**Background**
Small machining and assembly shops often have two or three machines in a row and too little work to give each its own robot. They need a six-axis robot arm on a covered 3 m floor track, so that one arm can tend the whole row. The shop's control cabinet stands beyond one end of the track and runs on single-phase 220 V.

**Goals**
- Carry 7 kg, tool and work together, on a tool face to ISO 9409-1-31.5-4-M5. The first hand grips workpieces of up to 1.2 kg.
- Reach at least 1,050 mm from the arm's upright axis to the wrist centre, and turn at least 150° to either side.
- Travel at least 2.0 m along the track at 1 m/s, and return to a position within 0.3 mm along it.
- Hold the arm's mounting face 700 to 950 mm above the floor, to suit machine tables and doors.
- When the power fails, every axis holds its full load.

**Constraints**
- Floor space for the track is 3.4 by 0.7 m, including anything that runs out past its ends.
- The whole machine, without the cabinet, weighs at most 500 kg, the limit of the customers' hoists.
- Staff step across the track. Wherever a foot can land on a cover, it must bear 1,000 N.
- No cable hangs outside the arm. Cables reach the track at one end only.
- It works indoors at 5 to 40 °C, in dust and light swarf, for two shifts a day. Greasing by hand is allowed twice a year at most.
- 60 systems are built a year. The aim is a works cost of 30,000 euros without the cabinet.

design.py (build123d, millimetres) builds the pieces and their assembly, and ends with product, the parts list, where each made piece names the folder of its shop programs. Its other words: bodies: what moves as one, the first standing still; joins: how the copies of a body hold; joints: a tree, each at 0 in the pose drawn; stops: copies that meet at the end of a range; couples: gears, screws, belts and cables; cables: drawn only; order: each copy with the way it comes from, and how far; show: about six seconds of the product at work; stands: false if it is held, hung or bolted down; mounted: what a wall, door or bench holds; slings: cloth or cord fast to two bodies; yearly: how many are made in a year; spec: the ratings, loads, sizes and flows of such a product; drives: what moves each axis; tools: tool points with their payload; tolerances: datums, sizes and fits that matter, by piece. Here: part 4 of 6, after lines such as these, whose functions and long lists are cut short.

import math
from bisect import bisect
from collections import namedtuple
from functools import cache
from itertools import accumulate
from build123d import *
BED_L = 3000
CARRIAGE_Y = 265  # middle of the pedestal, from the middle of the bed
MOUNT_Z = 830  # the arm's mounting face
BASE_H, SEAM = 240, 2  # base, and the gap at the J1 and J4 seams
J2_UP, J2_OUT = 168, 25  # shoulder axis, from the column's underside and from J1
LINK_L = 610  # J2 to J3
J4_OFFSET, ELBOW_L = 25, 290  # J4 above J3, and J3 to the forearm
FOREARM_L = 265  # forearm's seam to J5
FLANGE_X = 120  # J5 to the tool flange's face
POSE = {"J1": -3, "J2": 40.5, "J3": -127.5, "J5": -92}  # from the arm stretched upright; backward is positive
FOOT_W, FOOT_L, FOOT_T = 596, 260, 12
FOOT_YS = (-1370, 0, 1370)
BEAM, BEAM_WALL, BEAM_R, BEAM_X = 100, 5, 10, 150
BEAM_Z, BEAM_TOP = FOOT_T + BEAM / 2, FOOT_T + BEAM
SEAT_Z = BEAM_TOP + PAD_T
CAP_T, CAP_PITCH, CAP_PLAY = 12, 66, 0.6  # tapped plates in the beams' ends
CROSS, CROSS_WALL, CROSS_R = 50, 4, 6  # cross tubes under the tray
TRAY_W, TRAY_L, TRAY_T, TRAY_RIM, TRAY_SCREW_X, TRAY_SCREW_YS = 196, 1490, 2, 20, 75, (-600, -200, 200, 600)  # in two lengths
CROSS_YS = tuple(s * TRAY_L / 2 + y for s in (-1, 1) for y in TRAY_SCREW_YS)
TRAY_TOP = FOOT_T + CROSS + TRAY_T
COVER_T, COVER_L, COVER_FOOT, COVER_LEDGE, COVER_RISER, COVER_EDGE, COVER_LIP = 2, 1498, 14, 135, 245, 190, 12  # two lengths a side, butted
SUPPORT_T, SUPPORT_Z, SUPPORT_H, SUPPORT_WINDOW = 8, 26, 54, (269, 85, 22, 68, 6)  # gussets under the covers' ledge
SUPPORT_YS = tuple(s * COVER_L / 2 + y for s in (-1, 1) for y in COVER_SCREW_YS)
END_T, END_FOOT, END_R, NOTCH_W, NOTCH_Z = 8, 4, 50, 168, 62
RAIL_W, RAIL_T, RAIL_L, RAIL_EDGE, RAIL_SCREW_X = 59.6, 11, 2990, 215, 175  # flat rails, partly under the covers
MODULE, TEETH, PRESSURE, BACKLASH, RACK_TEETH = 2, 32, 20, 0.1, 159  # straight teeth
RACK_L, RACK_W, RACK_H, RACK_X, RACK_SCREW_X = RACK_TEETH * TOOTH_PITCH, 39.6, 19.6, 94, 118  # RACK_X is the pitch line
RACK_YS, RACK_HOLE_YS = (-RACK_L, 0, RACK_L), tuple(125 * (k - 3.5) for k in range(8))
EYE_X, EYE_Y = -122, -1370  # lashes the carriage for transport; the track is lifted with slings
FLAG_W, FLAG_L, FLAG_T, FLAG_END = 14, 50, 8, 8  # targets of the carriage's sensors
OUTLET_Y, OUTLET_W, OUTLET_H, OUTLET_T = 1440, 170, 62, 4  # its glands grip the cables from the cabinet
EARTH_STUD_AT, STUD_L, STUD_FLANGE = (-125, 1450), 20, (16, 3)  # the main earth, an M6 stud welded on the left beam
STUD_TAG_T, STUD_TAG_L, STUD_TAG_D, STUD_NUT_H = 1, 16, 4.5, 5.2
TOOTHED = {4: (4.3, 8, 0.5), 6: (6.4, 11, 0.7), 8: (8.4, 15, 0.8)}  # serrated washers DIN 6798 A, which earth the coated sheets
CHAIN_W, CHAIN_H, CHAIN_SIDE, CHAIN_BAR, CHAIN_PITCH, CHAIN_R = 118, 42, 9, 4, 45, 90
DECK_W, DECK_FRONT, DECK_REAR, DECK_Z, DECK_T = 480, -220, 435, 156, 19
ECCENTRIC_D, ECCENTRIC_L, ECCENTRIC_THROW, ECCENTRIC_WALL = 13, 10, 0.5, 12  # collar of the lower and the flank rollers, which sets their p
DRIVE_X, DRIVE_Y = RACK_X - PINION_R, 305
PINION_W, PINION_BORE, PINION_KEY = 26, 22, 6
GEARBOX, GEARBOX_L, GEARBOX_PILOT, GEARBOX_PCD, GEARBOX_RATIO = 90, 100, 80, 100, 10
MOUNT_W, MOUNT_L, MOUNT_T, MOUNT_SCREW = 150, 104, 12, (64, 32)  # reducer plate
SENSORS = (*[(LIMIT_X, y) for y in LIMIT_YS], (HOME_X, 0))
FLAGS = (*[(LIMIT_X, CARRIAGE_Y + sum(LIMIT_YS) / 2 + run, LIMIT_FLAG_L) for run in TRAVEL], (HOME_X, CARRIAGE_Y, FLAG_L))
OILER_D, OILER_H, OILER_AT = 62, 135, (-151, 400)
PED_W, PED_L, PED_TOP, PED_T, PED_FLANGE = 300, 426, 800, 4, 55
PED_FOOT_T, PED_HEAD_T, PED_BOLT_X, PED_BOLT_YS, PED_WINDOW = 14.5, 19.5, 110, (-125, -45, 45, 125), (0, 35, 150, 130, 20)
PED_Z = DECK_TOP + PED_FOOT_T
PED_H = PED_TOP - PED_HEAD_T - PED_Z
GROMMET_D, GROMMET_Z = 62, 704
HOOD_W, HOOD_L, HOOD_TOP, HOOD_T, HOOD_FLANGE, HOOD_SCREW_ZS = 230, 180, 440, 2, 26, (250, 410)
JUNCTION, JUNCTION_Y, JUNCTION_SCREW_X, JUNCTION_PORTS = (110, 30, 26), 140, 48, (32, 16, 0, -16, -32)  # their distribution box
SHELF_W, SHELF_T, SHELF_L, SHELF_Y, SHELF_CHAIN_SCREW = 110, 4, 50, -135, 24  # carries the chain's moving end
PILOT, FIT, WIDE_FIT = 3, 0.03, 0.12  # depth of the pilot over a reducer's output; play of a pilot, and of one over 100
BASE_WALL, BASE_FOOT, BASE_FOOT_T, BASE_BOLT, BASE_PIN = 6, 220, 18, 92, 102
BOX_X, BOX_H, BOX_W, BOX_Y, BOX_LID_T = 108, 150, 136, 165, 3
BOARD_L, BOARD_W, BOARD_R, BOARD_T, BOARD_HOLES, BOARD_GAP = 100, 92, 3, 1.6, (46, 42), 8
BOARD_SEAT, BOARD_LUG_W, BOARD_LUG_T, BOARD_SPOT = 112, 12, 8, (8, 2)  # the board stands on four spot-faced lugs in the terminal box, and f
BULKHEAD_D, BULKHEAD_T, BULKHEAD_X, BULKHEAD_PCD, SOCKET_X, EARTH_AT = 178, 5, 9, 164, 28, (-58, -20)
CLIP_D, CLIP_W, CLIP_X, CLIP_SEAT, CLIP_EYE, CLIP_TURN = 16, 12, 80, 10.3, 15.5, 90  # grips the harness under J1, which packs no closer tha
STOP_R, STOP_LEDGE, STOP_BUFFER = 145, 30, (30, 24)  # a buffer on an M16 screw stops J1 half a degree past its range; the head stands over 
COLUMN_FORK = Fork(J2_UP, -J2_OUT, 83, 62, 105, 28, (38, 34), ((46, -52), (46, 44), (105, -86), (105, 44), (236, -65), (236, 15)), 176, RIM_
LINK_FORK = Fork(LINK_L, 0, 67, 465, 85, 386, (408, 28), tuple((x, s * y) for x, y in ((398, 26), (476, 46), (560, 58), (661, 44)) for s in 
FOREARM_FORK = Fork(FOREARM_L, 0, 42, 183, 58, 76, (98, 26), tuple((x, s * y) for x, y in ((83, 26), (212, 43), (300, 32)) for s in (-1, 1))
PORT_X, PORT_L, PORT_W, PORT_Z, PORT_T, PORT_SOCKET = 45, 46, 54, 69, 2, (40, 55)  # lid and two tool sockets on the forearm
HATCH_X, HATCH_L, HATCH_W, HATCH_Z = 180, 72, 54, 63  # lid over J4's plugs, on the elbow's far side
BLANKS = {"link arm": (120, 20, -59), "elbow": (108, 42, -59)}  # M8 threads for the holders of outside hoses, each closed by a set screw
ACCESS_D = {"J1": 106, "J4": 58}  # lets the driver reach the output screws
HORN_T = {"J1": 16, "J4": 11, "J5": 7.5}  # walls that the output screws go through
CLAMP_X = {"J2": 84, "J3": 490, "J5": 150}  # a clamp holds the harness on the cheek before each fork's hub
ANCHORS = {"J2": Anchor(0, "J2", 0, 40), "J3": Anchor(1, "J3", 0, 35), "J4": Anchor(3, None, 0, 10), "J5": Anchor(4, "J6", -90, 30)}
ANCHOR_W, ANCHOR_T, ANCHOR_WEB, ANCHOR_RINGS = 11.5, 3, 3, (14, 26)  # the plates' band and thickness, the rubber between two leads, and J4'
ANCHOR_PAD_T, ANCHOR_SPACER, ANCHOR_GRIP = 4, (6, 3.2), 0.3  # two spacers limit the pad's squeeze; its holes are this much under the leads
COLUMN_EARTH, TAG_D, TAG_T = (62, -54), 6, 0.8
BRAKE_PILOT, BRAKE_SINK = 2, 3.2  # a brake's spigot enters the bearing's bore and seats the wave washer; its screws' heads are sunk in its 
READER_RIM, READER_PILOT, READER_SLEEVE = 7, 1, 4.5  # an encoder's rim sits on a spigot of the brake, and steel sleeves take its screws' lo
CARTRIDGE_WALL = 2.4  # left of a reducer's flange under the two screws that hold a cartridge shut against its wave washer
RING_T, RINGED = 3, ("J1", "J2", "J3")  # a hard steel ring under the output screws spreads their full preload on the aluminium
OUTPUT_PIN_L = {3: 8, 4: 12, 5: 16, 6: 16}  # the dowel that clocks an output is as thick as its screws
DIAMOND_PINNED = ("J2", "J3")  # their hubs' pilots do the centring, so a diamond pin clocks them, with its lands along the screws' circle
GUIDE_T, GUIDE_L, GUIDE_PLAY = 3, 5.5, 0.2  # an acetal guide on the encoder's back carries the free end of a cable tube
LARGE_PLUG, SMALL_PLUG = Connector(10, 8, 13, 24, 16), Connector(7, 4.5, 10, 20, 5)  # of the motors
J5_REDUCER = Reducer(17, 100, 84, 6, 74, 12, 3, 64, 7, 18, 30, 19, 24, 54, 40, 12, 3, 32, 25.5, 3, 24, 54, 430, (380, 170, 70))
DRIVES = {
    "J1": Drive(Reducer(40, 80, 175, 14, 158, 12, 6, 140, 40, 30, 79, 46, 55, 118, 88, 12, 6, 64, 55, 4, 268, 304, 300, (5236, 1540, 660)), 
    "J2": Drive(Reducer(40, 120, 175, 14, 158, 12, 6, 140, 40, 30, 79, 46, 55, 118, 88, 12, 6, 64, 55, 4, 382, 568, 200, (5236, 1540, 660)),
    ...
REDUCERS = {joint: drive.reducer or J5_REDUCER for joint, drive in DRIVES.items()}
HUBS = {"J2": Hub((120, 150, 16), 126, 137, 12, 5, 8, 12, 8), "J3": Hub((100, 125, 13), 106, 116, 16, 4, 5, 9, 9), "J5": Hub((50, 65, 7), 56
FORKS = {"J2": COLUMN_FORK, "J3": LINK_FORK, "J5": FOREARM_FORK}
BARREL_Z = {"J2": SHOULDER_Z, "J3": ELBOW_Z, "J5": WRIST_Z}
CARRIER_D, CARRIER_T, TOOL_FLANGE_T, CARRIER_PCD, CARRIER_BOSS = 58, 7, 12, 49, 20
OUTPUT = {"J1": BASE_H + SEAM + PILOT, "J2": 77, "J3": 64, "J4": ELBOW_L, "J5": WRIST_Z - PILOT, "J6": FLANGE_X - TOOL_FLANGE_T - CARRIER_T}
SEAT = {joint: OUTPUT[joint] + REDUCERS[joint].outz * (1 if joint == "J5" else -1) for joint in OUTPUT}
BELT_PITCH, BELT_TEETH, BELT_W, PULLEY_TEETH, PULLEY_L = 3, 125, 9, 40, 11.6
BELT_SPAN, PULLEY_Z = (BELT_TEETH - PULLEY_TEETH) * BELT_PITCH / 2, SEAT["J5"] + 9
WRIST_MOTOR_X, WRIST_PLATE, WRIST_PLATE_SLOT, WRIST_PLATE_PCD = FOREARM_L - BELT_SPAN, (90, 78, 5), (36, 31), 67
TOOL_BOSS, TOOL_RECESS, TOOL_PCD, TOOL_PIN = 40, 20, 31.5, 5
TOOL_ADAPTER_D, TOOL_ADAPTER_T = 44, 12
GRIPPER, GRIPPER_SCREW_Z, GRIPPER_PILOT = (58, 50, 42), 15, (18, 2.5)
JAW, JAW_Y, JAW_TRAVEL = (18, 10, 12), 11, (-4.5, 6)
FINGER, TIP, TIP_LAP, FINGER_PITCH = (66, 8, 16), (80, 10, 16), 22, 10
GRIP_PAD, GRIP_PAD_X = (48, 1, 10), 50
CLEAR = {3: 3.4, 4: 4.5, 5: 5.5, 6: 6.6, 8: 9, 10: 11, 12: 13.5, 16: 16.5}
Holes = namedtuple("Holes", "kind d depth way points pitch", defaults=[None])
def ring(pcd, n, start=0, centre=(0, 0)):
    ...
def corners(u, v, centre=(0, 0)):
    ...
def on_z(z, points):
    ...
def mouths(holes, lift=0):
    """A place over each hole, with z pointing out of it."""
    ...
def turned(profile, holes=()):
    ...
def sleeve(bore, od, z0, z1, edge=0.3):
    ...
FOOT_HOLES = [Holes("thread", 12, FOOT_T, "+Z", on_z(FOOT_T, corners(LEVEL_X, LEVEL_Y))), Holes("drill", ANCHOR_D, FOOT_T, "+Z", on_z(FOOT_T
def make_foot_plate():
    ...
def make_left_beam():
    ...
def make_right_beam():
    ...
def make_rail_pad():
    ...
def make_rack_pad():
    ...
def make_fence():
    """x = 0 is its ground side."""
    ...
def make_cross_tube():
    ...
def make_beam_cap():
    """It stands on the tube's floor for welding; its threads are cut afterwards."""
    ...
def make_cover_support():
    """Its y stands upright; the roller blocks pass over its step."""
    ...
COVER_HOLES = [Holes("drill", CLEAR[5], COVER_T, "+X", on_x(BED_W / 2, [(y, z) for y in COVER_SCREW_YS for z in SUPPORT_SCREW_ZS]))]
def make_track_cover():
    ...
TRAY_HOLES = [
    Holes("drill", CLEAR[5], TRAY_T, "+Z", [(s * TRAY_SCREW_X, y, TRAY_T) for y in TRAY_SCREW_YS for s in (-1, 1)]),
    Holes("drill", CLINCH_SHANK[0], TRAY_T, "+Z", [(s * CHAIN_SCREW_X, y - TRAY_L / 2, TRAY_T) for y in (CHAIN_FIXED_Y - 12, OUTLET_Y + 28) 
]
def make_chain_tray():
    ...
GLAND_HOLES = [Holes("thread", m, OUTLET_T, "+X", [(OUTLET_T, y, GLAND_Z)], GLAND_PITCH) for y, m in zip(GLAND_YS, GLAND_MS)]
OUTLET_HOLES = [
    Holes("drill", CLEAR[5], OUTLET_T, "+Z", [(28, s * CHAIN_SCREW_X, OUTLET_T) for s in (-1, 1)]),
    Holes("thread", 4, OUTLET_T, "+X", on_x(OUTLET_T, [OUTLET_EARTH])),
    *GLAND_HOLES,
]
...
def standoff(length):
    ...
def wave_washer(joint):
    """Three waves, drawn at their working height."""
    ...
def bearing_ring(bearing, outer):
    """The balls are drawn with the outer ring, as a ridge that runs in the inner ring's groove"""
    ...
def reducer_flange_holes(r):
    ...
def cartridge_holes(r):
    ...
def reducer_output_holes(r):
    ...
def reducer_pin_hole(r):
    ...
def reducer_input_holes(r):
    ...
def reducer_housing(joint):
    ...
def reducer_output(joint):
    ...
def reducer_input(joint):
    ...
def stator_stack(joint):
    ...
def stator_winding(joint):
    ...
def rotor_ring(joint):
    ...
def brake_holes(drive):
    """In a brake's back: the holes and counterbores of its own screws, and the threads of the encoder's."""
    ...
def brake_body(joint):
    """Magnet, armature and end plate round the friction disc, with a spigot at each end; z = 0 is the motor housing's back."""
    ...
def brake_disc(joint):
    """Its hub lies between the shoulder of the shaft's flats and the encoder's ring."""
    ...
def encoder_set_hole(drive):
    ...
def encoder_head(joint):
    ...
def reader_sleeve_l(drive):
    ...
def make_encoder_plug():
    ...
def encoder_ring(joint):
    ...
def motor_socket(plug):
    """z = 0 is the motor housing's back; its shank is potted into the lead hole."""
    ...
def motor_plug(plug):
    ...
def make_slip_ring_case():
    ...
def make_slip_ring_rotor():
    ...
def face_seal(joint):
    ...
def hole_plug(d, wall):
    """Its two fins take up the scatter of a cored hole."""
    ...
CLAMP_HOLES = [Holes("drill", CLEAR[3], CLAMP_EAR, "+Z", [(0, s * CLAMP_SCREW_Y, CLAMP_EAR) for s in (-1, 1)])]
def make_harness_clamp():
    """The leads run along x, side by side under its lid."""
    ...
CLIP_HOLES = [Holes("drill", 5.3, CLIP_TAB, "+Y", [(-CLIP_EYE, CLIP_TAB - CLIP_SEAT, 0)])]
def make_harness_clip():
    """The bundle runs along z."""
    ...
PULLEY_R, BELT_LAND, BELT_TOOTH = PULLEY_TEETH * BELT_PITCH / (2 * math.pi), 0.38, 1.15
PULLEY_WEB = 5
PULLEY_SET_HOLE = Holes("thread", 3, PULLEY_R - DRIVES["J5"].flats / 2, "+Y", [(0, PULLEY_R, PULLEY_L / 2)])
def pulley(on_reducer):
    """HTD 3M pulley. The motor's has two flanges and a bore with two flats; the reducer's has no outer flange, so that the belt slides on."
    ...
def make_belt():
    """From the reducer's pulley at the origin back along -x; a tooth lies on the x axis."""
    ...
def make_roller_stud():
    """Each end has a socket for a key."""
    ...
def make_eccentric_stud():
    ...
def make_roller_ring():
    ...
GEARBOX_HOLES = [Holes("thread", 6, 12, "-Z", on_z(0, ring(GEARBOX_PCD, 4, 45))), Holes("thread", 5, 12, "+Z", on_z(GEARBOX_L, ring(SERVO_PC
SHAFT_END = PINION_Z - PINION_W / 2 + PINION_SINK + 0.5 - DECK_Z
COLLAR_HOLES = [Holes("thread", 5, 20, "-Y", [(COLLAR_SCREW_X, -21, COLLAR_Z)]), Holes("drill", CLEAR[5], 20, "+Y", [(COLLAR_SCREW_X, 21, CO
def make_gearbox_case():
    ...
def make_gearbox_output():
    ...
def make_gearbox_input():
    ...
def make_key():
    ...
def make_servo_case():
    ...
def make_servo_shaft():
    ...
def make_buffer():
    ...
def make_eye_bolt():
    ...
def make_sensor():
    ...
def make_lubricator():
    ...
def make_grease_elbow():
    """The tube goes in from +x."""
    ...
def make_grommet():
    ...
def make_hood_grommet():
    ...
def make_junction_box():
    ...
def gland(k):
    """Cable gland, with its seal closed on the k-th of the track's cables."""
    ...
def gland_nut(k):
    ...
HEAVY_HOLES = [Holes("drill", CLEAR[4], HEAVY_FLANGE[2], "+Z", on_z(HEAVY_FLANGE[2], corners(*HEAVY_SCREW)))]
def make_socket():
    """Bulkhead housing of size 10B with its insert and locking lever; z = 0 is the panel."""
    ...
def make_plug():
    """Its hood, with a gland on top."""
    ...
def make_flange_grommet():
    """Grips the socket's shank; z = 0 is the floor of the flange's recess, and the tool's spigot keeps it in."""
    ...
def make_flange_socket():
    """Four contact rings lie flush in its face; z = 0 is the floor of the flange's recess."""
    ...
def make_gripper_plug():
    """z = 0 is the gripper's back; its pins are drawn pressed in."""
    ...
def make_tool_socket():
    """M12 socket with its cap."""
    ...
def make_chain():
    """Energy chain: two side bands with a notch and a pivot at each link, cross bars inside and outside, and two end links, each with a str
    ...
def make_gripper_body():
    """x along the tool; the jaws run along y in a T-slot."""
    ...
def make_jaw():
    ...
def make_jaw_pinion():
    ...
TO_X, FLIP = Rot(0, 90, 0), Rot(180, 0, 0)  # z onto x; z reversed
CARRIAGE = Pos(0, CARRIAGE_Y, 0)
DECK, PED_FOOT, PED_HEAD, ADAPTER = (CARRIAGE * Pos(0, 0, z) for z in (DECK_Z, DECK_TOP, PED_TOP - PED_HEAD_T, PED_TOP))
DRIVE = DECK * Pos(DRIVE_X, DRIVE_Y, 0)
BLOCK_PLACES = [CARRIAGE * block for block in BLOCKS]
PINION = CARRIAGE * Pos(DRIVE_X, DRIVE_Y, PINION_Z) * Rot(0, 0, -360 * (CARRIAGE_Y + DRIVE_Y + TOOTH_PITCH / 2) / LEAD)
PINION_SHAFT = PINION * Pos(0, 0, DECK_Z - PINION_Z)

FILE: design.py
GUARD = DRIVE * Pos(0, 0, GUARD_Z - DECK_Z)
GREASE_ELBOWS = [DECK * Pos(*OILER_AT, 0) * FLIP, GUARD * Plane(GUARD_HOLES[3].points[0], x_dir=(-1, 0, 0), z_dir=(0, 1, 0)).location]
SIDES = (Rot(0, 0, 0), Rot(0, 0, 180))  # right and left, or near and far
ENDS = [side * Pos(0, -BED_L / 2, 0) * Rot(90, 0, 0) for side in SIDES]
FRONT, REAR = (CARRIAGE * side * Pos(0, -PED_L / 2, 0) * Rot(90, 0, 0) for side in SIDES)
HOOD_AT = REAR * Pos(0, HOOD_Z, 0)
SHELF_AT = CARRIAGE * Pos(0, SHELF_Y, PED_Z) * Rot(0, 0, 90)
OUTLET_AT = Pos(0, OUTLET_Y, TRAY_TOP) * Rot(0, 0, 90)
EARTH_STUD = Pos(*EARTH_STUD_AT, BEAM_TOP)
# The cabinet's earth lead lies lowest, under a nut of its own; the outlet bracket's lead lies over it.
STUD_TAGS = [EARTH_STUD * Pos(0, 0, STUD_FLANGE[1] + k * (STUD_TAG_T + TOOTHED[6][2] + STUD_NUT_H)) * Rot(0, 0, turn) for k, turn in enumerate((45, 0))]
TRAYS = [side * Pos(0, TRAY_L / 2, TRAY_TOP - TRAY_T) for side in SIDES]
COVERS = [side * Pos(0, s * COVER_L / 2, 0) for side in SIDES for s in (-1, 1)]
SUPPORTS = [side * Pos(0, y + SUPPORT_T / 2, 0) * Rot(90, 0, 0) for side in SIDES for y in SUPPORT_YS]
RAILS = [side * Pos(RAIL_EDGE - RAIL_W / 2, 0, SEAT_Z) for side in SIDES]
RACKS = [Pos(RACK_X, y, PINION_Z) for y in RACK_YS]
FENCES = [*[side * Pos(RAIL_EDGE - RAIL_W, 0, BEAM_TOP) for side in SIDES], Pos(RACK_X - MODULE + RACK_W, 0, BEAM_TOP) * SIDES[1]]
FEET, FLAG_PLACES = [Pos(0, y, 0) for y in FOOT_YS], [Pos(x, y, BEAM_TOP) for x, y, _ in FLAGS]
SENSOR_Z = BEAM_TOP + FLAG_T + 2

BASE = Plane((0, CARRIAGE_Y, MOUNT_Z), x_dir=(0, 0, 1), z_dir=(0, 1, 0)).location
COLUMN = BASE * Rot(POSE["J1"], 0, 0) * Pos(BASE_H + SEAM, 0, 0)
SHOULDER = COLUMN * Pos(J2_UP, -J2_OUT, 0)
LINK = SHOULDER * Rot(0, 0, POSE["J2"])
LINK_END = LINK * Pos(LINK_L, 0, 0)
ELBOW = LINK_END * Rot(0, 0, POSE["J3"])
FOREARM = ELBOW * Pos(ELBOW_L, J4_OFFSET, 0)
FOREARM_END = FOREARM * Pos(FOREARM_L, 0, 0)
WRIST = FOREARM_END * Rot(0, 0, POSE["J5"])
TOOL = WRIST * Pos(FLANGE_X, 0, 0)
GRIP = TOOL * Pos(TOOL_ADAPTER_T, 0, 0)
JAWS = [GRIP, GRIP * FLIP]
FINGERS = [jaw * Pos(GRIPPER[0] + 1, JAW_Y + JAW[1] / 2, 0) * Rot(-90, 0, 0) for jaw in JAWS]
TIPS = [finger * Pos(FINGER[0] - TIP_LAP, 0, -TIP[1]) for finger in FINGERS]
BOX_LID = BASE * Pos(BOX_X, BOX_Y, 0) * Rot(-90, 0, 0)
BOARD = BOX_LID * Pos(0, 0, BOARD_SEAT + BOARD_GAP - BOX_Y)
BULKHEAD = BASE * Pos(BULKHEAD_X, 0, 0) * Rot(0, -90, 0)
SOCKET_PLACES = [BULKHEAD * Pos(0, s * SOCKET_X, BULKHEAD_T) for s in (-1, 1)]
BRACKET_AT, CLIP = BULKHEAD * BRACKET_ON_BULKHEAD, BULKHEAD * Rot(0, 0, CLIP_TURN) * Pos(0, 0, BULKHEAD_X - CLIP_X)
CLAMPS = {joint: link * Pos(CLAMP_X[joint], FORKS[joint].y / 2, -FORKS[joint].seat) * FLIP for joint, link in zip(FORKS, (COLUMN, LINK, FOREARM))}
PORT_LID = FOREARM * Pos(PORT_X, 0, -PORT_Z) * FLIP
HATCH_LID = ELBOW * Pos(HATCH_X, J4_OFFSET, HATCH_Z)
J1_STOP = BASE * Pos(BASE_H, STOP_R, 0) * TO_X
MOTOR_PULLEY = FOREARM * Pos(WRIST_MOTOR_X, 0, PULLEY_Z)
J5_AT = FOREARM_END * Pos(0, 0, SEAT["J5"]) * FLIP
# The cartridges, and the reducers' outputs, which stand as the link that they are screwed to.
AT = {
    "J1": BASE * Pos(SEAT["J1"], 0, 0) * TO_X * Rot(0, 0, -90),
    "J2": LINK * Pos(0, 0, SEAT["J2"]) * Rot(0, 0, 180),
    "J3": ELBOW * Pos(0, 0, SEAT["J3"]) * Rot(0, 0, 180),
    "J4": ELBOW * Pos(SEAT["J4"], J4_OFFSET, 0) * TO_X,
    "J5": FOREARM * Pos(WRIST_MOTOR_X, 0, FOREARM_FORK.seat),
    "J6": WRIST * Pos(SEAT["J6"], 0, 0) * TO_X * Rot(0, 0, -90),
}
OUT = {
    "J1": COLUMN * Pos(SEAT["J1"] - BASE_H - SEAM, 0, 0) * TO_X,
    "J2": SHOULDER * Pos(0, 0, SEAT["J2"]),
    "J3": LINK_END * Pos(0, 0, SEAT["J3"]),
    "J4": FOREARM * Pos(SEAT["J4"] - ELBOW_L, 0, 0) * TO_X,
    "J5": WRIST * Pos(0, 0, SEAT["J5"]) * FLIP,
    "J6": WRIST * Pos(SEAT["J6"], 0, 0) * TO_X * Rot(0, 0, 22.5),
}
HUB_AT = {"J2": SHOULDER, "J3": LINK_END, "J5": FOREARM_END}
BARREL_AT = {"J2": LINK, "J3": ELBOW, "J5": WRIST}
CARRIER = WRIST * Pos(OUTPUT["J6"], 0, 0) * TO_X * Rot(0, 0, 22.5)
FLANGE_RECESS = TOOL * TO_X * Pos(0, 0, -6)
ANCHOR_AT = {joint: (AT[anchor.drive] if anchor.drive else FOREARM * TO_X) * anchor_seat(joint) for joint, anchor in ANCHORS.items()}


def level(joint, z):
    """A place on a cartridge's axis: z is a number, or the name of one of its levels."""
    return AT[joint] * Pos(0, 0, getattr(DRIVES[joint], z) if isinstance(z, str) else z)


def rear_bearing(joint):
    return level(joint, DRIVES[joint].wall - DRIVES[joint].bearing[2])


def reader_sleeves(joint):
    drive = DRIVES[joint]
    return placed(washer(3.2, READER_SLEEVE, reader_sleeve_l(drive)), heads(level(joint, "back"), brake_holes(drive)[2]))


def on_posts(joint, lift):
    """Places over an anchor's posts, from their upper ends."""
    return [ANCHOR_AT[joint] * Pos(*at, ANCHORS[joint].post + lift) for at in anchor_places(joint)[1]]


def anchor_posts(joint):
    return placed(standoff(ANCHORS[joint].post), on_posts(joint, -ANCHORS[joint].post))


def plate_places(joint):
    return [ANCHOR_AT[joint] * Pos(0, 0, ANCHORS[joint].post + lift) for lift in (0, ANCHOR_T + ANCHOR_SPACER[1])]


def pad_place(joint):
    return plate_places(joint)[0] * Pos(0, 0, ANCHOR_T + (ANCHOR_SPACER[1] - ANCHOR_PAD_T) / 2)


def plug_places(plug):
    return [level(joint, "back") * Pos(-drive.plug_r, 0, 0) for joint, drive in DRIVES.items() if drive.plug == plug]


def output_pins(joint):
    reducer = REDUCERS[joint]
    length = OUTPUT_PIN_L[reducer.om]
    places = heads(OUT[joint], reducer_pin_hole(reducer), -length / 2)
    if joint in DIAMOND_PINNED:
        return placed(diamond_pin(reducer.om, length, length / 2), [place * Rot(0, 0, 90 + 180 / reducer.on) for place in places])
    return placed(dowel(reducer.om, length), places)


def ring_place(joint):
    return OUT[joint] * Pos(0, 0, REDUCERS[joint].outz + OUTPUT_SCREW[joint][1])


def fork_bearing(joint):
    return BARREL_AT[joint] * Pos(0, 0, -BARREL_Z[joint])


def heads(frames, holes, lift=0):
    """Where the screws of a pattern bear, in each of the frames."""
    return [frame * mouth for frame in (frames if isinstance(frames, list) else [frames]) for mouth in mouths(holes, lift)]


def circle_heads(frame, pcd, n, z, way="+Z", start=0):
    return heads(frame, Holes("drill", 0, 0, way, on_z(z, ring(pcd, n, start))))


# The coated sheets and plates that are earthed to their frame: the first and the last screw of each bear on serrated washers, on spots that are masked bare.
Bond = namedtuple("Bond", "body m frames holes")
BONDS = {
    "Tray": Bond("bed", 4, TRAYS, TRAY_HOLES[0]), "Track cover": Bond("bed", 4, COVERS, COVER_HOLES[0]), "End plate": Bond("bed", 8, ENDS, END_HOLES[0]),
    "Front panel": Bond("carriage", 4, [FRONT], FRONT_HOLES[0]), "Rear panel": Bond("carriage", 4, [REAR], REAR_HOLES[0]), "Hood": Bond("carriage", 4, [HOOD_AT], HOOD_HOLES[0]),
}


def bonded_heads(name):
    _, m, frames, holes = BONDS[name]
    return [frame * mouth * Pos(0, 0, TOOTHED[m][2] * (k in (0, len(holes.points) - 1))) for frame in frames for k, mouth in enumerate(mouths(holes))]


def earth_washer_places(name):
    _, _, frames, holes = BONDS[name]
    return heads(frames, holes._replace(points=[holes.points[0], holes.points[-1]]))


def earth_washers(name):
    return placed(toothed_washer(BONDS[name].m), earth_washer_places(name))


def cover_heads(frame, fork):
    return [place for holes in cover_threads(fork) for place in heads(frame, holes, COVER_SCREW_SEAT)]


GLAND_PLACES, GLAND_NUT_PLACES = ([heads(OUTLET_AT, holes, lift)[0] for holes in GLAND_HOLES] for lift in (0, -OUTLET_T - 5))
SLIP_RING = level("J6", DRIVES["J6"].end - GUIDE_L)
# Cap screws are of class 12.9. All screws and roller studs go in with medium threadlocker, but those of covers, lids and earth tags.
CAP, BUTTON, SET = "ISO4762", "ISO7380", "ISO4026"
Screws = namedtuple("Screws", "body standard m length places")
WRIST_PLATE_SEATS = Holes("drill", 0, 0, "+Z", on_z(WRIST_PLATE[2], corners(*WRIST_PLATE_SLOT)))
SCREWS = {
    "Levelling screw": Screws("bed", SET, 12, 40, heads(FEET, FOOT_HOLES[0], 40 - FOOT_T)),
    "Tray screw": Screws("bed", BUTTON, 4, 8, bonded_heads("Tray")),
    "Rail screw": Screws("bed", CAP, 6, 20, heads(RAILS, RAIL_HOLES[0])),
    "Rack screw": Screws("bed", CAP, 6, 25, heads(RACKS, RACK_HOLES[1], -RACK_HOLES[1].depth)),
    "Flag screw": Screws("bed", CAP, 4, 10, [head for place, flag in zip(FLAG_PLACES, FLAGS) for sinks in flag_holes(flag[2])[1:] for head in heads(place, sinks, -sinks.depth)]),
    "Outlet screw": Screws("bed", BUTTON, 5, 12, heads(OUTLET_AT, OUTLET_HOLES[0])),
    "Bed earth screw": Screws("bed", BUTTON, 4, 8, heads(OUTLET_AT, OUTLET_HOLES[1], 1)),
    "End plate screw": Screws("bed", BUTTON, 8, 20, bonded_heads("End plate")),
    "Buffer screw": Screws("bed", BUTTON, 8, 16, heads(ENDS, END_HOLES[1])),
    "Track cover screw": Screws("bed", BUTTON, 4, 8, bonded_heads("Track cover")),
    "Chain anchor screw": Screws("bed", BUTTON, 5, 12, heads(TRAYS, TRAY_HOLES[1], CHAIN_BAR)[:2]),
    "Block screw": Screws("carriage", CAP, 8, 35, heads(DECK, DECK_HOLES[0])),
    "Gearbox screw": Screws("carriage", CAP, 6, 16, heads(DRIVE * Pos(0, 0, -MOUNT_T), MOUNT_HOLES[3], -MOUNT_HOLES[3].depth)),
    "Servo screw": Screws("carriage", CAP, 5, 16, heads(DRIVE, GEARBOX_HOLES[1], 8)),
    "Collar screw": Screws("servo rotor", CAP, 5, 20, heads(DRIVE, COLLAR_HOLES[2], -COLLAR_HOLES[2].depth)),
    "Pinion screw": Screws("pinion", BUTTON, 8, 16, [PINION * Pos(0, 0, PINION_SINK - PINION_W / 2 - 2) * FLIP]),
    "Mesh screw": Screws("carriage", CAP, 8, 30, heads(DECK, DECK_HOLES[2], 1.6)),
    "Guard screw": Screws("carriage", CAP, 4, 35, heads(GUARD, GUARD_HOLES[2], -GUARD_HOLES[2].depth)),
    "Jack block screw": Screws("carriage", CAP, 6, 30, heads(DECK, DECK_HOLES[3])),
    "Jack screw": Screws("carriage", CAP, 6, 30, [DRIVE * Pos(-MOUNT_W / 2 - 30, 0, -MOUNT_T / 2) * Rot(0, -90, 0)]),
    "Pedestal screw": Screws("carriage", CAP, 12, 30, heads(PED_FOOT, PED_FOOT_HOLES[0])),
    "Shelf screw": Screws("carriage", CAP, 5, 12, heads(SHELF_AT, SHELF_HOLES[0])),
    "Distribution box screw": Screws("carriage", CAP, 4, 20, heads(PED_FOOT, PED_FOOT_HOLES[4], 10)),
    "Earth screw": Screws("carriage", BUTTON, 4, 8, [BULKHEAD * Pos(*EARTH_AT, -1) * FLIP]),
    "Chain end screw": Screws("carriage", BUTTON, 4, 8, heads(SHELF_AT, SHELF_HOLES[1], CHAIN_BAR)),
    "Front panel screw": Screws("carriage", BUTTON, 4, 8, bonded_heads("Front panel")),
    "Rear panel screw": Screws("carriage", BUTTON, 4, 8, bonded_heads("Rear panel")),
    "Hood screw": Screws("carriage", BUTTON, 4, 8, bonded_heads("Hood")),
    "Adapter screw": Screws("carriage", CAP, 10, 45, heads(ADAPTER, ADAPTER_HOLES[0])),
    "Base screw": Screws("carriage", CAP, 10, 35, heads(ADAPTER, ADAPTER_HOLES[1], BASE_FOOT_T - 1)),
    "Bulkhead screw": Screws("carriage", BUTTON, 4, 12, heads(BULKHEAD, BULKHEAD_HOLES[0])),
    "Socket screw": Screws("carriage", CAP, 4, 8, heads(SOCKET_PLACES, HEAVY_HOLES[0])),
    "Bracket screw": Screws("carriage", CAP, 4, 8, heads(BRACKET_AT, BRACKET_HOLES[0])),
    "Clip screw": Screws("carriage", CAP, 4, 8, heads(CLIP, CLIP_HOLES[0], 0.8)),
    "J1 stop screw": Screws("carriage", CAP, 16, 50, [J1_STOP * Pos(0, 0, STOP_BUFFER[1])]),
    "Terminal lid screw": Screws("carriage", CAP, 4, 12, heads(BOX_LID, BOX_LID_HOLES[0])),
    "Board screw": Screws("carriage", BUTTON, 3, 6, heads(BOARD, BOARD_SCREW_HOLES[0])),
    "Column earth screw": Screws("column", BUTTON, 3, 6, heads(COLUMN, COLUMN_EARTH_HOLE, TAG_T)),
    "Column cover screw": Screws("column", CAP, 3, 8, cover_heads(COLUMN, COLUMN_FORK)),
    "Link cover screw": Screws("link arm", CAP, 3, 8, cover_heads(LINK, LINK_FORK)),
    "Forearm cover screw": Screws("forearm", CAP, 3, 8, cover_heads(FOREARM, FOREARM_FORK)),
    "Socket lid screw": Screws("forearm", BUTTON, 3, 8, heads(PORT_LID, PORT_LID_HOLES[0])),

    "Elbow lid screw": Screws("elbow", BUTTON, 3, 8, heads(HATCH_LID, HATCH_LID_HOLES[0])),
    "Link blanking screw": Screws("link arm", SET, 8, 8, [LINK * Pos(BLANKS["link arm"]) * FLIP]),
    "Elbow blanking screw": Screws("elbow", SET, 8, 8, [ELBOW * Pos(BLANKS["elbow"]) * FLIP]),
    "J5 motor screw": Screws("forearm", CAP, 3, 10, circle_heads(AT["J5"], WRIST_PLATE_PCD, 4, WRIST_PLATE[2], start=45)),
    "J5 plate screw": Screws("forearm", BUTTON, 4, 12, heads(AT["J5"], WRIST_PLATE_SEATS, 1.6)),
    "J5 flange screw": Screws("forearm", CAP, 3, 12, circle_heads(J5_AT, J5_REDUCER.pcd, J5_REDUCER.n, 0, "-Z")),
    "J5 pulley screw": Screws("J5 input", CAP, 3, 8, heads(J5_AT, reducer_input_holes(J5_REDUCER), PULLEY_WEB)),
    "J5 set screw": Screws("J5 rotor", SET, 3, 8, heads(MOTOR_PULLEY, PULLEY_SET_HOLE, DRIVES["J5"].flats / 2 + 8 - PULLEY_R)),
    "Tool flange screw": Screws("flange", CAP, 3, 10, heads(TOOL * TO_X, tool_flange().holes[1], -tool_flange().holes[1].depth)),
    "Tool adapter screw": Screws("flange", CAP, 5, 12, heads(TOOL * TO_X, tool_adapter().holes[1], -tool_adapter().holes[1].depth)),
    "Gripper screw": Screws("flange", CAP, 4, 40, heads(TOOL * TO_X, tool_adapter().holes[2], GRIPPER[0] - 26)),
    "Left finger screw": Screws("left jaw", CAP, 3, 16, heads(FINGERS[0], FINGER_HOLES[0])),
    "Right finger screw": Screws("right jaw", CAP, 3, 16, heads(FINGERS[1], FINGER_HOLES[0])),
}
# Each arm joint: the link before it, the link after it, and the one of the two that holds its motor.
CHAIN = {"J1": ("carriage", "column", "carriage"), "J2": ("column", "link arm", "link arm"), "J3": ("link arm", "elbow", "elbow"), "J4": ("elbow", "forearm", "elbow"), "J5": ("forearm", "wrist", "forearm"), "J6": ("wrist", "flange", "wrist")}
FLANGE_SCREW_L = {"J1": 30, "J2": 30, "J3": 25, "J4": 20, "J6": 25}
OUTPUT_SCREW = {"J1": (25, HORN_T["J1"] - PILOT), "J2": (20, HUBS["J2"].web), "J3": (20, HUBS["J3"].web), "J4": (16, HORN_T["J4"]), "J5": (10, HORN_T["J5"] - PILOT), "J6": (8, CARRIER_T - 3.2)}  # length, and the wall that it clamps
for joint, drive in DRIVES.items():
    before, after, holder = CHAIN[joint]
    reducer = REDUCERS[joint]
    _, sinks, reader_threads = brake_holes(drive)
    SCREWS[f"{joint} brake screw"] = Screws(holder, CAP, 3, next(length for length in (16, 20, 25) if length >= drive.brake.length - BRAKE_SINK + 5), heads(level(joint, "back"), sinks, -BRAKE_SINK))
    SCREWS[f"{joint} reader screw"] = Screws(holder, CAP, 3, 16, heads(level(joint, "back"), reader_threads, reader_sleeve_l(drive)))
    SCREWS[f"{joint} encoder screw"] = Screws(f"{joint} rotor", SET, 3, 3, heads(level(joint, "encoder"), encoder_set_hole(drive), 3 - encoder_set_hole(drive).depth))
    SCREWS[f"{joint} earth screw"] = Screws(holder, BUTTON, 3, 6, heads(AT[joint], earth_hole(drive), TAG_T))
    SCREWS[f"{joint} output screw"] = Screws(before if holder == after else after, CAP, reducer.om, OUTPUT_SCREW[joint][0], heads(OUT[joint], reducer_output_holes(reducer), OUTPUT_SCREW[joint][1] + RING_T * (joint in RINGED)))
    if drive.reducer:
        SCREWS[f"{joint} flange screw"] = Screws(holder, CAP, reducer.m, FLANGE_SCREW_L[joint], heads(AT[joint], reducer_flange_holes(reducer), housing_top(reducer) - wrist_cap().holes[1].depth - reducer.ft if joint == "J6" else 0))
        SCREWS[f"{joint} cartridge screw"] = Screws(holder, CAP, 3, 6, heads(AT[joint], cartridge_holes(reducer)[0], CARTRIDGE_WALL - reducer.ft))
        SCREWS[f"{joint} shaft screw"] = Screws(f"{joint} rotor", CAP, reducer.im, drive.shaft_screw, circle_heads(AT[joint], reducer.ipcd, 6, drive.rotor_end, "-Z"))
    if joint in ANCHORS:
        SCREWS[f"{joint} anchor screw"] = Screws(after, BUTTON, 3, 16, on_posts(joint, 2 * ANCHOR_T + ANCHOR_SPACER[1]))
    if joint in HUBS:
        hub = HUBS[joint]
        SCREWS[f"{joint} clamp screw"] = Screws(before, BUTTON, 3, 8, heads(CLAMPS[joint], CLAMP_HOLES[0]))
        SCREWS[f"{joint} hub screw"] = Screws(before, CAP, hub.m, {5: 20, 4: 12, 3: 12}[hub.m], heads([HUB_AT[joint] * FLIP, HUB_AT[joint]][: 2 if drive.reducer else 1], hub_flange(joint)[2]))


def screws(name):
    group = SCREWS[name]
    return [place * screw(group.standard, group.m, group.length) for place in group.places]


def placed(piece, places):
    return [place * piece for place in places]


if __name__ == "__main__":
    assembly = Compound(children=[
        *placed(make_foot_plate(), FEET),  # Foot plate
        Pos(BEAM_X, 0, BEAM_Z) * make_right_beam(),  # Right beam-1
        Pos(-BEAM_X, 0, BEAM_Z) * make_left_beam(),  # Left beam-1
        *placed(make_cross_tube(), [Pos(0, y, FOOT_T + CROSS / 2) for y in CROSS_YS]),  # Cross tube
        *placed(make_beam_cap(), [Pos(x, y, BEAM_Z) * Rot(90, 0, 0) for y in (CAP_T - BED_L / 2, BED_L / 2) for x in (BEAM_X, -BEAM_X)]),  # Beam cap
        *placed(make_cover_support(), SUPPORTS),  # Cover support
        *placed(make_rail_pad(), [side * Pos(0, 0, BEAM_TOP) for side in SIDES]),  # Rail pad
        Pos(0, 0, BEAM_TOP) * make_rack_pad(),  # Rack pad-1
        *placed(make_fence(), FENCES),  # Fence
        *placed(nut(12, 18, 10.8), heads(FEET, FOOT_HOLES[0])),  # Levelling nut
        *placed(make_chain_tray(), TRAYS),  # Chain tray
        *placed(make_clinch_nut(), [place * FLIP for place in heads(TRAYS[0], TRAY_HOLES[1], -TRAY_T)]),  # Tray nut
        EARTH_STUD * make_earth_stud(),  # Earth stud-1
        *placed(make_stud_tag(), STUD_TAGS),  # Stud tag
        *placed(toothed_washer(6), [tag * Pos(0, 0, STUD_TAG_T) for tag in STUD_TAGS]),  # Stud washer
        *placed(nut(6, 10, STUD_NUT_H), [tag * Pos(0, 0, STUD_TAG_T + TOOTHED[6][2]) for tag in STUD_TAGS]),  # Stud nut
        *earth_washers("Tray"),  # Tray earth washer
        *earth_washers("Track cover"),  # Track cover earth washer
        *earth_washers("End plate"),  # End plate earth washer
        *earth_washers("Front panel"),  # Front panel earth washer
        *earth_washers("Rear panel"),  # Rear panel earth washer
        *earth_washers("Hood"),  # Hood earth washer
        OUTLET_AT * make_outlet_bracket(),  # Outlet bracket-1
        GLAND_PLACES[0] * gland(0),  # Arm power gland-1
        GLAND_PLACES[1] * gland(1),  # Arm signal gland-1
        GLAND_PLACES[2] * gland(2),  # Servo power gland-1
        GLAND_PLACES[3] * gland(3),  # Servo encoder gland-1
        GLAND_PLACES[4] * gland(4),  # Sensor gland-1
        GLAND_NUT_PLACES[0] * gland_nut(0),  # Arm power gland nut-1
        GLAND_NUT_PLACES[1] * gland_nut(1),  # Arm signal gland nut-1
        GLAND_NUT_PLACES[2] * gland_nut(2),  # Servo power gland nut-1
        GLAND_NUT_PLACES[3] * gland_nut(3),  # Servo encoder gland nut-1
        GLAND_NUT_PLACES[4] * gland_nut(4),  # Sensor gland nut-1
        *placed(make_rail(), RAILS),  # Rail
        *placed(make_rack(), RACKS),  # Rack
        *placed(make_limit_flag(), FLAG_PLACES[:2]),  # Limit flag
        FLAG_PLACES[2] * make_sensor_flag(),  # Sensor flag-1
        Pos(EYE_X, EYE_Y, BEAM_TOP) * make_eye_bolt(),  # Eye bolt-1
        *placed(make_end_plate(), ENDS),  # End plate
        *placed(make_buffer(), [place * FLIP for place in heads(ENDS, END_HOLES[1], -END_T)]),  # Buffer
        *placed(make_track_cover(), COVERS),  # Track cover
        Pos(0, 0, 0) * make_chain(),  # Cable chain-1
        DECK * make_carriage_plate(),  # Carriage plate-1
        *placed(make_roller_block(), BLOCK_PLACES),  # Roller block
        *placed(dowel(6, 20), heads(BLOCK_PLACES, BLOCK_HOLES[-2], -10.5)),  # Block pin
        *placed(diamond_pin(6, 20, 9.5), heads(BLOCK_PLACES, BLOCK_HOLES[-1], -10.5)),  # Block diamond pin
        *placed(make_roller_stud(), [CARRIAGE * place for place in ROLLERS]),  # Roller stud
        *placed(make_roller_ring(), [CARRIAGE * place for place in ROLLERS]),  # Roller ring
        *placed(make_eccentric_stud(), [CARRIAGE * place for place in ECCENTRICS]),  # Eccentric stud
        *placed(make_roller_ring(), [CARRIAGE * place for place in ECCENTRICS]),  # Eccentric ring
        *placed(washer(10.5, 20, 2), [CARRIAGE * place * FLIP * Pos(0, 0, ECCENTRIC_WALL) for place in ECCENTRICS]),  # Eccentric washer
        *placed(nut(10, 16, 5), [CARRIAGE * place * FLIP * Pos(0, 0, ECCENTRIC_WALL + 2) for place in ECCENTRICS]),  # Eccentric nut
        *placed(washer(8.4, 16, 1.6), heads(DECK, DECK_HOLES[2])),  # Mesh washer
        GUARD * make_pinion_guard(),  # Pinion guard-1
        *placed(make_grease_elbow(), GREASE_ELBOWS),  # Grease elbow
        DRIVE * Pos(0, 0, -MOUNT_T) * make_reducer_plate(),  # Reducer plate-1
        DECK * Pos(JACK_X, DRIVE_Y, -MOUNT_T) * make_jack_block(),  # Jack block-1
        DRIVE * make_gearbox_case(),  # Gearbox case-1
        PINION_SHAFT * make_gearbox_output(),  # Gearbox output-1
        DRIVE * make_gearbox_input(),  # Gearbox input-1
        DRIVE * Pos(0, 0, GEARBOX_L) * make_servo_case(),  # Servo case-1
        DRIVE * Pos(0, 0, GEARBOX_L) * make_servo_shaft(),  # Servo shaft-1
        PINION * make_pinion(),  # Pinion-1
        PINION_SHAFT * Pos(PINION_KEY_TOP - 0.2 - PINION_KEY, 0, SHAFT_END + 1) * make_key(),  # Pinion key-1
        PINION * Pos(0, 0, PINION_SINK - PINION_W / 2) * turned(sleeve(8.4, 28, -2, 0)),  # Pinion washer-1
        *placed(make_sensor(), [CARRIAGE * Pos(x, y, SENSOR_Z) for x, y in SENSORS]),  # Sensor
        *placed(nut(12, 18, 6), heads(DECK, DECK_HOLES[4]) + heads(DECK, DECK_HOLES[4], -DECK_T - 6)),  # Sensor nut
        DECK * Pos(*OILER_AT, DECK_T) * make_lubricator(),  # Lubricator-1
        heads(DECK, DECK_HOLES[6], -18)[0] * dowel(10, 30),  # Pedestal pin-1
        heads(DECK, DECK_HOLES[7], -18)[0] * diamond_pin(10, 30, 12),  # Pedestal diamond pin-1
        PED_FOOT * make_pedestal_foot(),  # Pedestal foot-1
        *placed(make_pedestal_wall(), [CARRIAGE * side * Pos(0, 0, PED_Z + PED_H / 2) * Rot(90, 0, 0) for side in SIDES]),  # Pedestal wall
        PED_HEAD * make_pedestal_head(),  # Pedestal head-1
        heads(PED_HEAD, PED_HEAD_HOLES[2], -13.5)[0] * dowel(8, 24),  # Adapter pin-1
        heads(PED_HEAD, PED_HEAD_HOLES[3], -13.5)[0] * diamond_pin(8, 24, 10.5),  # Adapter diamond pin-1
        SHELF_AT * make_chain_shelf(),  # Chain shelf-1
        FRONT * make_front_panel(),  # Front panel-1
        FRONT * Pos(0, GROMMET_Z, 0) * make_grommet(),  # Grommet-1
        PED_FOOT * Pos(0, JUNCTION_Y, PED_FOOT_T) * make_junction_box(),  # Distribution box-1
        heads(HOOD_AT, HOOD_HOLES[1])[0] * make_hood_grommet(),  # Hood grommet-1
        REAR * make_rear_panel(),  # Rear panel-1
        HOOD_AT * make_motor_hood(),  # Motor hood-1
        CARRIAGE * Pos(0, (PED_L + HOOD_L) / 2, HOOD_TOP - HOOD_T) * make_hood_lid(),  # Hood lid-1
        ADAPTER * make_adapter_plate(),  # Adapter plate-1
        heads(ADAPTER, ADAPTER_HOLES[2], -13.5)[0] * dowel(8, 24),  # Base pin-1
        heads(ADAPTER, ADAPTER_HOLES[3], -13.5)[0] * diamond_pin(8, 24, 10.5),  # Base diamond pin-1
        BASE * make_base(),  # Base-1
        J1_STOP * turned(sleeve(CLEAR[16], STOP_BUFFER[0], 0, STOP_BUFFER[1], 0.5)),  # J1 stop buffer-1
        BULKHEAD * make_bulkhead(),  # Bulkhead-1
        SOCKET_PLACES[0] * make_socket(),  # Base socket-1
        SOCKET_PLACES[1] * make_socket(),  # Signal socket-1
        *placed(turned(sleeve(4.3, 9, 0, 1, 0.2)), [BULKHEAD * Pos(*EARTH_AT, 0) * FLIP, *heads(OUTLET_AT, OUTLET_HOLES[1])]),  # Earth tag
        SOCKET_PLACES[0] * make_plug(),  # Base plug-1
        SOCKET_PLACES[1] * make_plug(),  # Signal plug-1
        BOX_LID * make_terminal_lid(),  # Terminal lid-1
        *placed(standoff(BOARD_GAP), heads(BOARD, BOARD_SCREW_HOLES[0], -BOARD_T - BOARD_GAP)),  # Board spacer
        BOARD * make_base_board(),  # Base board-1
        BRACKET_AT * make_harness_bracket(),  # Harness bracket-1
        CLIP * make_harness_clip(),  # Harness clip-1
        heads(CLIP, CLIP_HOLES[0])[0] * washer(4.3, 9, 0.8),  # Clip washer-1
        *placed(make_harness_clamp(), CLAMPS.values()),  # Harness clamp
        *anchor_posts("J2"),  # J2 anchor post
        *placed(make_j2_anchor_plate(), plate_places("J2")),  # J2 anchor plate
        pad_place("J2") * make_j2_anchor_pad(),  # J2 anchor pad-1
        *anchor_posts("J3"),  # J3 anchor post
        *placed(make_j3_anchor_plate(), plate_places("J3")),  # J3 anchor plate
        pad_place("J3") * make_j3_anchor_pad(),  # J3 anchor pad-1
        *anchor_posts("J4"),  # J4 anchor post
        *placed(make_j4_anchor_plate(), plate_places("J4")),  # J4 anchor plate
        pad_place("J4") * make_j4_anchor_pad(),  # J4 anchor pad-1
        *anchor_posts("J5"),  # J5 anchor post
        *placed(make_j5_anchor_plate(), plate_places("J5")),  # J5 anchor plate
        pad_place("J5") * make_j5_anchor_pad(),  # J5 anchor pad-1
        *placed(washer(3.2, *ANCHOR_SPACER), [place for joint in ANCHORS for place in on_posts(joint, ANCHOR_T)]),  # Anchor spacer
        *placed(washer(3.2, TAG_D, TAG_T), [heads(AT[joint], earth_hole(drive))[0] for joint, drive in DRIVES.items()] + heads(COLUMN, COLUMN_EARTH_HOLE)),  # Link earth tag
        BASE * Pos(BASE_H, 0, 0) * TO_X * face_seal("J1"),  # J1 seal-1
        COLUMN * make_column(),  # Column-1
        COLUMN * TO_X * make_j1_cable_bush(),  # J1 cable bush-1
        COLUMN * Pos(COLUMN_FORK.floor + 1, 0, 0) * TO_X * hole_plug(ACCESS_D["J1"], 8),  # Column plug-1
        COLUMN * make_drive_side_column_cover(),  # Drive side column cover-1
        COLUMN * FLIP * make_cable_side_column_cover(),  # Cable side column cover-1
        LINK * make_link_arm(),  # Link arm-1
        *placed(make_link_cover(), [LINK, LINK * FLIP]),  # Link cover
        ELBOW * make_elbow_housing(),  # Elbow housing-1
        HATCH_LID * make_elbow_lid(),  # Elbow lid-1
        FOREARM * Pos(-SEAM, 0, 0) * TO_X * face_seal("J4"),  # J4 seal-1
        FOREARM * make_forearm(),  # Forearm-1
        FOREARM * TO_X * make_j4_cable_bush(),  # J4 cable bush-1
        FOREARM * Pos(FOREARM_FORK.floor + 0.6, 0, 0) * TO_X * hole_plug(ACCESS_D["J4"], 6),  # Forearm plug-1
        *placed(make_forearm_cover(), [FOREARM, FOREARM * FLIP]),  # Forearm cover
        PORT_LID * make_socket_lid(),  # Socket lid-1
        *placed(make_tool_socket(), [FOREARM * Pos(x, y, -PORT_SOCKET[1]) * FLIP for x, y in PORT_SOCKETS]),  # Tool socket
        AT["J5"] * make_wrist_motor_plate(),  # Wrist motor plate-1
        *placed(washer(4.3, 12, 1.6), heads(AT["J5"], WRIST_PLATE_SEATS)),  # J5 plate washer
        level("J5", -3) * bearing_ring(DRIVES["J5"].bearing, False),  # J5 front bearing inner ring-1
        level("J5", -3) * bearing_ring(DRIVES["J5"].bearing, True),  # J5 front bearing outer ring-1
        MOTOR_PULLEY * pulley(False),  # J5 motor pulley-1
        FOREARM_END * Pos(0, 0, PULLEY_Z) * pulley(True),  # J5 reducer pulley-1
        FOREARM_END * Pos(0, 0, PULLEY_Z + (PULLEY_L - BELT_W) / 2) * make_belt(),  # J5 belt-1
        WRIST * make_wrist_body(),  # Wrist body-1
        AT["J6"] * make_wrist_cap(),  # Wrist cap-1
        CARRIER * make_flange_carrier(),  # Flange carrier-1
        TOOL * TO_X * make_tool_flange(),  # Tool flange-1
        heads(CARRIER, flange_carrier().holes[-1], -4.5)[0] * dowel(3, 8),  # Carrier pin-1
        TOOL * TO_X * Pos(0, TOOL_PCD / 2, -5) * dowel(TOOL_PIN, 12),  # Tool pin-1

        heads(TOOL * TO_X, tool_adapter().holes[-1], -4.5)[0] * dowel(3, 8),  # Gripper pin-1
        SLIP_RING * make_slip_ring_case(),  # Slip ring case-1
        SLIP_RING * make_slip_ring_rotor(),  # Slip ring rotor-1
        FLANGE_RECESS * make_flange_grommet(),  # Flange grommet-1
        FLANGE_RECESS * make_flange_socket(),  # Flange socket-1
        GRIP * TO_X * make_gripper_plug(),  # Gripper plug-1
        TOOL * TO_X * make_tool_adapter(),  # Tool adapter-1
        GRIP * make_gripper_body(),  # Gripper body-1
        GRIP * TO_X * make_jaw_pinion(),  # Gripper pinion-1
        *placed(make_jaw(), JAWS),  # Gripper jaw
        *placed(make_finger(), FINGERS),  # Finger
        TIPS[0] * make_finger_tip(),  # Red finger tip-1
        TIPS[1] * make_finger_tip(),  # Grey finger tip-1
        *placed(make_grip_pad(), [tip * Pos(GRIP_PAD_X, 0, -GRIP_PAD[1]) for tip in TIPS]),  # Grip pad
        *placed(make_large_pressure_ring(), [ring_place("J1"), ring_place("J2")]),  # Large pressure ring
        ring_place("J3") * make_small_pressure_ring(),  # Small pressure ring-1
        *placed(motor_socket(LARGE_PLUG), plug_places(LARGE_PLUG)),  # Large power socket
        *placed(motor_plug(LARGE_PLUG), plug_places(LARGE_PLUG)),  # Large power plug
        *placed(motor_socket(SMALL_PLUG), plug_places(SMALL_PLUG)),  # Small power socket
        *placed(motor_plug(SMALL_PLUG), plug_places(SMALL_PLUG)),  # Small power plug
        *placed(make_encoder_plug(), [level(joint, "end") * drive.encoder_socket for joint, drive in DRIVES.items()]),  # Feedback plug
        AT["J1"] * reducer_housing("J1"),  # J1 reducer housing-1
        OUT["J1"] * reducer_output("J1"),  # J1 reducer output-1
        *output_pins("J1"),  # J1 output pin
        AT["J1"] * reducer_input("J1"),  # J1 reducer input-1
        AT["J1"] * make_j1_motor_housing(),  # J1 motor housing-1
        AT["J1"] * make_j1_rotor_shaft(),  # J1 rotor shaft-1
        level("J1", "stack") * stator_stack("J1"),  # J1 stator-1
        level("J1", "stack") * stator_winding("J1"),  # J1 winding-1
        level("J1", "stack") * rotor_ring("J1"),  # J1 rotor-1
        level("J1", "back") * brake_body("J1"),  # J1 brake-1
        level("J1", "back") * brake_disc("J1"),  # J1 brake disc-1
        level("J1", "encoder") * encoder_head("J1"),  # J1 encoder-1
        level("J1", "encoder") * encoder_ring("J1"),  # J1 encoder ring-1
        *reader_sleeves("J1"),  # J1 reader sleeve
        rear_bearing("J1") * bearing_ring(DRIVES["J1"].bearing, False),  # J1 rear bearing inner ring-1
        rear_bearing("J1") * bearing_ring(DRIVES["J1"].bearing, True),  # J1 rear bearing outer ring-1
        level("J1", "back") * Pos(0, 0, BRAKE_PILOT) * wave_washer("J1"),  # J1 wave washer-1
        OUT["J1"] * make_j1_cable_tube(),  # J1 cable tube-1
        level("J1", "end") * make_j1_tube_guide(),  # J1 tube guide-1
        AT["J2"] * reducer_housing("J2"),  # J2 reducer housing-1
        OUT["J2"] * reducer_output("J2"),  # J2 reducer output-1
        *output_pins("J2"),  # J2 output pin
        AT["J2"] * reducer_input("J2"),  # J2 reducer input-1
        AT["J2"] * make_j2_motor_housing(),  # J2 motor housing-1
        AT["J2"] * make_j2_rotor_shaft(),  # J2 rotor shaft-1
        level("J2", "stack") * stator_stack("J2"),  # J2 stator-1
        level("J2", "stack") * stator_winding("J2"),  # J2 winding-1
        level("J2", "stack") * rotor_ring("J2"),  # J2 rotor-1
        level("J2", "back") * brake_body("J2"),  # J2 brake-1
        level("J2", "back") * brake_disc("J2"),  # J2 brake disc-1
        level("J2", "encoder") * encoder_head("J2"),  # J2 encoder-1
        level("J2", "encoder") * encoder_ring("J2"),  # J2 encoder ring-1
        *reader_sleeves("J2"),  # J2 reader sleeve
        rear_bearing("J2") * bearing_ring(DRIVES["J2"].bearing, False),  # J2 rear bearing inner ring-1
        rear_bearing("J2") * bearing_ring(DRIVES["J2"].bearing, True),  # J2 rear bearing outer ring-1
        level("J2", "back") * Pos(0, 0, BRAKE_PILOT) * wave_washer("J2"),  # J2 wave washer-1
        HUB_AT["J2"] * make_j2_output_hub(),  # J2 output hub-1
        HUB_AT["J2"] * FLIP * make_j2_bearing_hub(),  # J2 bearing hub-1
        fork_bearing("J2") * bearing_ring(HUBS["J2"].bearing, False),  # J2 fork bearing inner ring-1
        fork_bearing("J2") * bearing_ring(HUBS["J2"].bearing, True),  # J2 fork bearing outer ring-1
        AT["J3"] * reducer_housing("J3"),  # J3 reducer housing-1
        OUT["J3"] * reducer_output("J3"),  # J3 reducer output-1
        *output_pins("J3"),  # J3 output pin
        AT["J3"] * reducer_input("J3"),  # J3 reducer input-1
        AT["J3"] * make_j3_motor_housing(),  # J3 motor housing-1
        AT["J3"] * make_j3_rotor_shaft(),  # J3 rotor shaft-1
        level("J3", "stack") * stator_stack("J3"),  # J3 stator-1
        level("J3", "stack") * stator_winding("J3"),  # J3 winding-1
        level("J3", "stack") * rotor_ring("J3"),  # J3 rotor-1
        level("J3", "back") * brake_body("J3"),  # J3 brake-1
        level("J3", "back") * brake_disc("J3"),  # J3 brake disc-1
        level("J3", "encoder") * encoder_head("J3"),  # J3 encoder-1
        level("J3", "encoder") * encoder_ring("J3"),  # J3 encoder ring-1
        *reader_sleeves("J3"),  # J3 reader sleeve
        rear_bearing("J3") * bearing_ring(DRIVES["J3"].bearing, False),  # J3 rear bearing inner ring-1
        rear_bearing("J3") * bearing_ring(DRIVES["J3"].bearing, True),  # J3 rear bearing outer ring-1
        level("J3", "back") * Pos(0, 0, BRAKE_PILOT) * wave_washer("J3"),  # J3 wave washer-1
        HUB_AT["J3"] * make_j3_output_hub(),  # J3 output hub-1
        HUB_AT["J3"] * FLIP * make_j3_bearing_hub(),  # J3 bearing hub-1
        fork_bearing("J3") * bearing_ring(HUBS["J3"].bearing, False),  # J3 fork bearing inner ring-1
        fork_bearing("J3") * bearing_ring(HUBS["J3"].bearing, True),  # J3 fork bearing outer ring-1
        AT["J4"] * reducer_housing("J4"),  # J4 reducer housing-1
        OUT["J4"] * reducer_output("J4"),  # J4 reducer output-1
        *output_pins("J4"),  # J4 output pin
        AT["J4"] * reducer_input("J4"),  # J4 reducer input-1
        AT["J4"] * make_j4_motor_housing(),  # J4 motor housing-1
        AT["J4"] * make_j4_rotor_shaft(),  # J4 rotor shaft-1
        level("J4", "stack") * stator_stack("J4"),  # J4 stator-1
        level("J4", "stack") * stator_winding("J4"),  # J4 winding-1
        level("J4", "stack") * rotor_ring("J4"),  # J4 rotor-1
        level("J4", "back") * brake_body("J4"),  # J4 brake-1
        level("J4", "back") * brake_disc("J4"),  # J4 brake disc-1
        level("J4", "encoder") * encoder_head("J4"),  # J4 encoder-1
        level("J4", "encoder") * encoder_ring("J4"),  # J4 encoder ring-1
        *reader_sleeves("J4"),  # J4 reader sleeve
        rear_bearing("J4") * bearing_ring(DRIVES["J4"].bearing, False),  # J4 rear bearing inner ring-1
        rear_bearing("J4") * bearing_ring(DRIVES["J4"].bearing, True),  # J4 rear bearing outer ring-1
        level("J4", "back") * Pos(0, 0, BRAKE_PILOT) * wave_washer("J4"),  # J4 wave washer-1
        OUT["J4"] * make_j4_cable_tube(),  # J4 cable tube-1
        level("J4", "end") * make_j4_tube_guide(),  # J4 tube guide-1
        J5_AT * reducer_housing("J5"),  # J5 reducer housing-1
        OUT["J5"] * reducer_output("J5"),  # J5 reducer output-1
        *output_pins("J5"),  # J5 output pin
        J5_AT * reducer_input("J5"),  # J5 reducer input-1
        AT["J5"] * make_j5_motor_housing(),  # J5 motor housing-1
        AT["J5"] * make_j5_rotor_shaft(),  # J5 rotor shaft-1
        level("J5", "stack") * stator_stack("J5"),  # J5 stator-1
        level("J5", "stack") * stator_winding("J5"),  # J5 winding-1
        level("J5", "stack") * rotor_ring("J5"),  # J5 rotor-1
        level("J5", "back") * brake_body("J5"),  # J5 brake-1
        level("J5", "back") * brake_disc("J5"),  # J5 brake disc-1
        level("J5", "encoder") * encoder_head("J5"),  # J5 encoder-1
        level("J5", "encoder") * encoder_ring("J5"),  # J5 encoder ring-1
